Workshops that change cutters often need one holder that grips many plain shanks and keeps them running true. They already own ER32 chucks and nuts, and want an ER32 spring collet for 16 mm drills, reamers and end mills that also takes shanks slightly under size. It works in flood coolant and chips, but need not seal. Unscrewing the nut must also free the collet from the chuck.

It must fit ISO 15488 chucks and nuts. Depths are from the front face:

| Interface | Size |
|---|---|
| Overall | 40 mm long, 33 mm largest diameter |
| Nut seat | 30° a side, 27 mm across at the face, ending by 5.5 mm deep |
| Nut's off-centre lip | groove 29.2 mm across, 5.5 to 9.1 mm deep |
| Chuck socket | 8° a side, 32 mm across at 12.7 mm deep, narrowing rearward; socket 34 mm deep from its 32 mm mouth |
| Nut load | 140 N·m, giving 19.5 kN of thrust |

The maker is a turning and grinding shop. Its mill has no fourth axis, and its grinder can cut no deeper than 0.5 mm into hard steel.

| Target | Limit |
|---|---|
| Shanks held | plain h6, 15 to 16 mm |
| Torque before slip, clean dry shank, whole range | at least 60 N·m |
| Run-out on a 16 mm shank | at most 0.015 mm |
| Bore after release from any shank in range | back within 0.02 mm |
| Life | 5,000 clampings |
| Fitting into the nut | by hand, no tool |
| Yearly volume | 20,000 |

## Design

**What has to close, and by how much**

The outside is almost settled by the chuck and nut. What I can choose is how a steel sleeve with a 16 mm bore shrinks to 15 mm, grips evenly, and springs back.

Closing 1 mm on the diameter shortens the bore's circumference by π × 1 = 3.14 mm. On an 8° socket the sleeve must travel 0.5 / tan 8° = 3.6 mm inward. The tail starts 27.3 mm behind the 32 mm gauge plane, so it ends 30.9 mm into a 34 mm socket. It does not bottom.

The load case is the nut at 140 N·m, with 19.5 kN on the nose. I take friction as 0.15, a friction angle of 8.5°. Both cones push inward, so the shank sees 19.5 × (1/tan 16.5° + 1/tan 38.5°) = about 90 kN. That friction angle is also larger than the taper angle, so the collet can stick. The groove is therefore a working feature: its front wall stands 1.9 mm above the floor, and the nut's lip pulls on it.

**Making a thick sleeve springy**

The simplest sleeve has one slot right through. It would have to close by the whole 3.14 mm, and the wall opposite must bend. At the nose the wall is 8.5 mm thick, from radius 8 to 16.5. Taking the mean radius from 12.25 to 11.75 mm strains its skin by 4.25 × (1/11.75 − 1/12.25) = 1.5%. Spring steel yielding at 1,400 MPa gives up at 1,400 / 210,000 = 0.67%. It would stay bent and grip out of round.

Several slots from one end are easier to bend, but the fingers then hinge at the other end. The mouth closes and the root does not, so a 15 mm shank is held only near the mouth and can wander.

I slot from both ends in turn. Each slot leaves a web of steel beside the bore at its closed end, and the webs alternate front and rear. The fingers become one closed zigzag spring, and the bore can shrink while staying parallel.

Next, the count. With six slots an end, each open end closes 3.14 / 6 = 0.52 mm. Four an end would close 0.79 mm each and turn each web half as far again. Eight an end would thin the fingers at the bore from 3.2 to 2.1 mm and need four more cuts. I take six and six, at 30° pitch.

The slots are 1 mm wide, which leaves nearly half a millimetre open at full closure. A 0.6 mm slot would almost shut, and a 1.5 mm slot would take 18 mm out of the bore's 50 mm circumference instead of 12.

**The webs**

If the 0.52 mm closure turned about a web some 37 mm away, the angle would be 0.014 rad. Were the 1 mm length of web to take all of that, its edge strain would be 0.014 × 3.15 / 1 = over 4%. That is far past yield. The bending has to spread into the finger roots, and I must expect the corners of the slot ends to yield near full closure.

I cut each slot on over its web, right along the outside. Leaving the full wall at the front face would make the web 5.5 mm high there instead of 2.8 mm, and higher still behind it, so more than twice as stiff. The front webs are 2.8 mm high and the rear ones 3 mm. Both are 6.3 mm long at the bore, so that the two ends share the bending. A longer web strains more at its edges; a shorter one leaves less steel holding the fingers together.

The web's inner end follows the saw. If a 40 mm saw only just reached the bore, it would leave a long feather edge. I plunge it 5 mm into the bore, so the web keeps its full height for about 3.5 mm and then ends at a steep 41° to 53°. The saw still stops 3 mm short of the axis, well clear of the opposite wall.

**Steel, and the order of cutting**

The material is 42CrMo4, oil quenched and tempered to about 47 HRC. Left soft, it would yield at a much smaller strain and take more set. Much harder steel would be a poor choice with square slot corners that yield and must last 5,000 clampings. The neck at the groove is not critical: its section less twelve slots is about 390 mm², so 19.5 kN gives 50 MPa of plain compression.

At 20,000 a year I turn from 35 mm bar. The part is round and its cones and bore are ground anyway, so a forging would save little. The lathe makes both cones, the bore and the groove. The groove has square walls for a plunge tool, with 0.5 mm radii at its floor.

Slotting is the awkward step. The wall is up to 8.5 mm thick and the grinder takes only 0.5 mm in hard steel, so the slots must be sawn soft. But twelve springy fingers would move in the quench and spring away from the grinding wheel. I leave a bridge 0.4 mm thick beside the bore at the open end of each slot, which keeps both ends closed as rings. After hardening and grinding, a 1 mm wheel cuts the bridges out, within the grinder's limit.

With no fourth axis on the mill, I saw two opposite slots in each clamping, six clampings in all. A key in a slot already cut sets the next angle. The saw leaves the slot floors square across.

Both cones are ground in one holding, then the bore with the taper seated in a master socket. That ties the bore to the surfaces that locate it. Tumbling breaks the slot edges so they do not score the socket. The finish is oil only, since plating would alter the fits.

**Small edges**

The nose cone reaches 33 mm at 5.2 mm deep, leaving a 0.3 mm land before the groove instead of a sharp rim. A 0.6 mm chamfer starts the body taper. The bore mouth has 0.4 mm to lead the shank in, and the tail has 0.3 mm inside and out to break its edges and lead into the socket.

**Putting it to use**

There is one piece and nothing bought in. The user tilts the collet, hooks the groove over the nut's lip and pushes it straight. The nut is then started on the chuck, the shank goes in, and the nut is tightened.

**Check against the brief**

- *Interfaces:* met. Length is 40 mm, largest diameter 33 mm, and the cones and groove are at the stated sizes and depths.
- *Shanks of 15 to 16 mm:* met for closing range. The bore is 16 mm H7, and no slot shuts at 15 mm.
- *60 N·m before slip:* to be tested. At 16 mm I calculate 0.15 × 90,000 × 0.008 = 108 N·m. At 15 mm, even with a third of the force lost in bending the fingers, 0.15 × 60,000 × 0.0075 = 67 N·m remains.
- *Run-out of 0.015 mm:* to be tested on a pin. I hold the bore to both cones within 0.01 mm.
- *Bore back within 0.02 mm:* missed at the small end. I estimate a set of about 0.015 mm after a 15.5 mm shank but 0.08 mm after a 15 mm one. A 16 mm shank would then need a push of some 35 N. Before release, the webs at both ends must be made shorter along the bore, to a length still to be worked out and proved with a 15 mm pin. That leaves less steel holding the fingers together. The model doesn't have this change yet: its webs are still 6.3 mm long at the bore.
- *5,000 clampings:* to be tested. The slot corners yield locally at full closure, and I have no fatigue figure for them. Their strain range must first be worked out and set against the steel's low-cycle fatigue life. If that falls short, the corners need rounding, which the model lacks.
- *Fitting by hand:* to be tested. Sturdy webs make the nose stiff; I guess about 90 N to pass the lip, depending on the nut.
- *Freeing from the chuck:* not shown. The nut's lip has the groove's front wall to pull on, but the force that breaks the taper loose has still to be worked out, then tried after tightening to 140 N·m.
- *20,000 a year:* to be tested. Bar turning suits the number, but six saw clampings a piece make 120,000 a year, or one a minute over 2,000 working hours. That is the slow step. I have yet to time it; if it takes over a minute, the fixture must hold several collets at once.

The open slots let coolant and chips through. The brief allows that, but they need brushing out at tool changes.

design.py (build123d, millimetres) builds the pieces and their assembly, and ends with product, the parts list, where each made piece names the folder of its shop programs. Its other words: order: each copy with the way it comes from, and how far; stands: false if it is held, hung or bolted down; mounted: what a wall, door or bench holds; part_of: the larger machine; yearly: how many are made in a year; spec: the ratings, loads, sizes and flows of such a product.

FILE: design.py
from math import radians, sqrt, tan

from build123d import *


# The axis is z. The front face lies at z = 0 and the tail at z = -LENGTH.
LENGTH = 40
OUTER_D = 33
BORE_D = 16  # H7, runs true to both cones within 0.01, grips plain shanks of 15 to 16; its rear half is plain
MOUTH_CHAMFER = 0.4
TAIL_CHAMFER = 0.3  # outside and in the bore

# Nose cone: mates with the 30 degree seat of an ER32 nut, ISO 15488
FACE_D = 27
NOSE_ANGLE = 30
NOSE_LENGTH = 5.5
NUT_THRUST = 19500  # newtons, at a nut torque of 140 N m and a friction of 0.15

# Extraction groove: takes the off-centre lip of an ER32 nut, ISO 15488
GROOVE_D = 29.2
GROOVE_WIDTH = 3.6
GROOVE_FILLET = 0.5

# Body taper: mates with the socket of an ER32 chuck, ISO 15488
TAPER_ANGLE = 8
GAUGE_D = 32
GAUGE_DEPTH = 12.7  # behind the front face
SHOULDER_CHAMFER = 0.6

# Slots from the two ends in turn; the webs left beside the bore join the fingers into one zigzag spring
SLOTS_PER_END = 6
SLOT_WIDTH = 1  # sawn, so the floors have square corners instead of round ones
FRONT_WEB = 2.8  # height above the bore, at the face
REAR_WEB = 3  # likewise, at the tail
WEB_LENGTH = 6.3  # along the bore; the rear webs are as long as the front ones, and share the bending

# Each web keeps its full height up to a steep end, which the saw's plunge leaves
SAW_D = 40
SAW_DIP = 5  # into the bore

SLOT_PITCH = 180 / SLOTS_PER_END
CONE_LENGTH = (OUTER_D - FACE_D) / 2 / tan(radians(NOSE_ANGLE))
GROOVE_END = NOSE_LENGTH + GROOVE_WIDTH
TAPER_START = GROOVE_END + SHOULDER_CHAMFER


def taper_radius(depth):
    """Radius of the body taper at a depth behind the front face."""
    return GAUGE_D / 2 - (depth - GAUGE_DEPTH) * tan(radians(TAPER_ANGLE))


SHOULDER_RADIUS = taper_radius(TAPER_START) - SHOULDER_CHAMFER
PLUNGE_RADIUS = BORE_D / 2 - SAW_DIP + SAW_D / 2  # of the saw's centre
PLUNGE_INSET = WEB_LENGTH + sqrt(SAW_DIP * (SAW_D - SAW_DIP))  # from the web's end of the collet

# Each set of slots: first angle, radius of the web's top, depth of the plunge, depth of the open end
FRONT_SLOTS = (0, BORE_D / 2 + REAR_WEB, LENGTH - PLUNGE_INSET, 0)
REAR_SLOTS = (SLOT_PITCH, BORE_D / 2 + FRONT_WEB, PLUNGE_INSET, LENGTH)


def make_collet():
    with BuildPart() as collet:
        # Sleeve: face, nose cone, groove, shoulder, taper, tail and bore
        with BuildSketch(Plane.XZ) as section:
            Polygon(
                (BORE_D / 2, 0),
                (BORE_D / 2, -LENGTH),
                (taper_radius(LENGTH), -LENGTH),
                (taper_radius(TAPER_START), -TAPER_START),
                (SHOULDER_RADIUS, -GROOVE_END),
                (GROOVE_D / 2, -GROOVE_END),
                (GROOVE_D / 2, -NOSE_LENGTH),
                (OUTER_D / 2, -NOSE_LENGTH),
                (OUTER_D / 2, -CONE_LENGTH),
                (FACE_D / 2, 0),
                align=None,
            )
            fillet(section.vertices().filter_by_position(Axis.X, GROOVE_D / 2, GROOVE_D / 2), GROOVE_FILLET)
            chamfer(section.vertices().group_by(Axis.Y)[0], TAIL_CHAMFER)
            chamfer(section.vertices().group_by(Axis.Y)[-1].sort_by(Axis.X)[0], MOUTH_CHAMFER)
        revolve(axis=Axis.Z)

        # Slots, six from each end: over the web, round the plunge, and through the wall to the open end
        for first, web_top, plunge, open_end in (FRONT_SLOTS, REAR_SLOTS):
            planes = [Plane.XZ.rotated((0, 0, first + 2 * SLOT_PITCH * i)) for i in range(SLOTS_PER_END)]
            with BuildSketch(*planes):
                with Locations((web_top, 0)):
                    Rectangle(OUTER_D, LENGTH, align=(Align.MIN, Align.MAX))
                with Locations((PLUNGE_RADIUS, -plunge)):
                    Circle(SAW_D / 2)
                with Locations((BORE_D / 2 - SAW_DIP, -(plunge + open_end) / 2)):
                    Rectangle(OUTER_D, abs(open_end - plunge), align=(Align.MIN, Align.CENTER))
            extrude(amount=SLOT_WIDTH / 2, both=True, mode=Mode.SUBTRACT)
    return collet.part


if __name__ == "__main__":
    assembly = Compound(children=[
        Location((0, 0, OUTER_D / 2), (90, 0, 0)) * make_collet(),  # Collet-1
    ])

product = {
    "name": "ER32 spring collet, 16 mm",
    "yearly": 20000,
    "part_of": "ER32 collet chuck",
    "stands": False,
    "mounted": ["Collet-1"],  # held by the chuck's socket and nut, which are sold apart
    "pieces": {"Collet": {"folder": "collet", "material": "alloy steel 42CrMo4", "finish": "polished steel"}},  # ground, tumbled and oiled; the groove stays dark from hardening
    "order": [{"put": ["Collet-1"]}],
    "spec": {
        "size": [OUTER_D, LENGTH, OUTER_D],
        "grams": 120,
        "mates": [["Collet-1", "ER32 collet"]],
        "loads": [{"on": "Collet-1", "newtons": NUT_THRUST, "way": [0, 1, 0]}],
    },
}
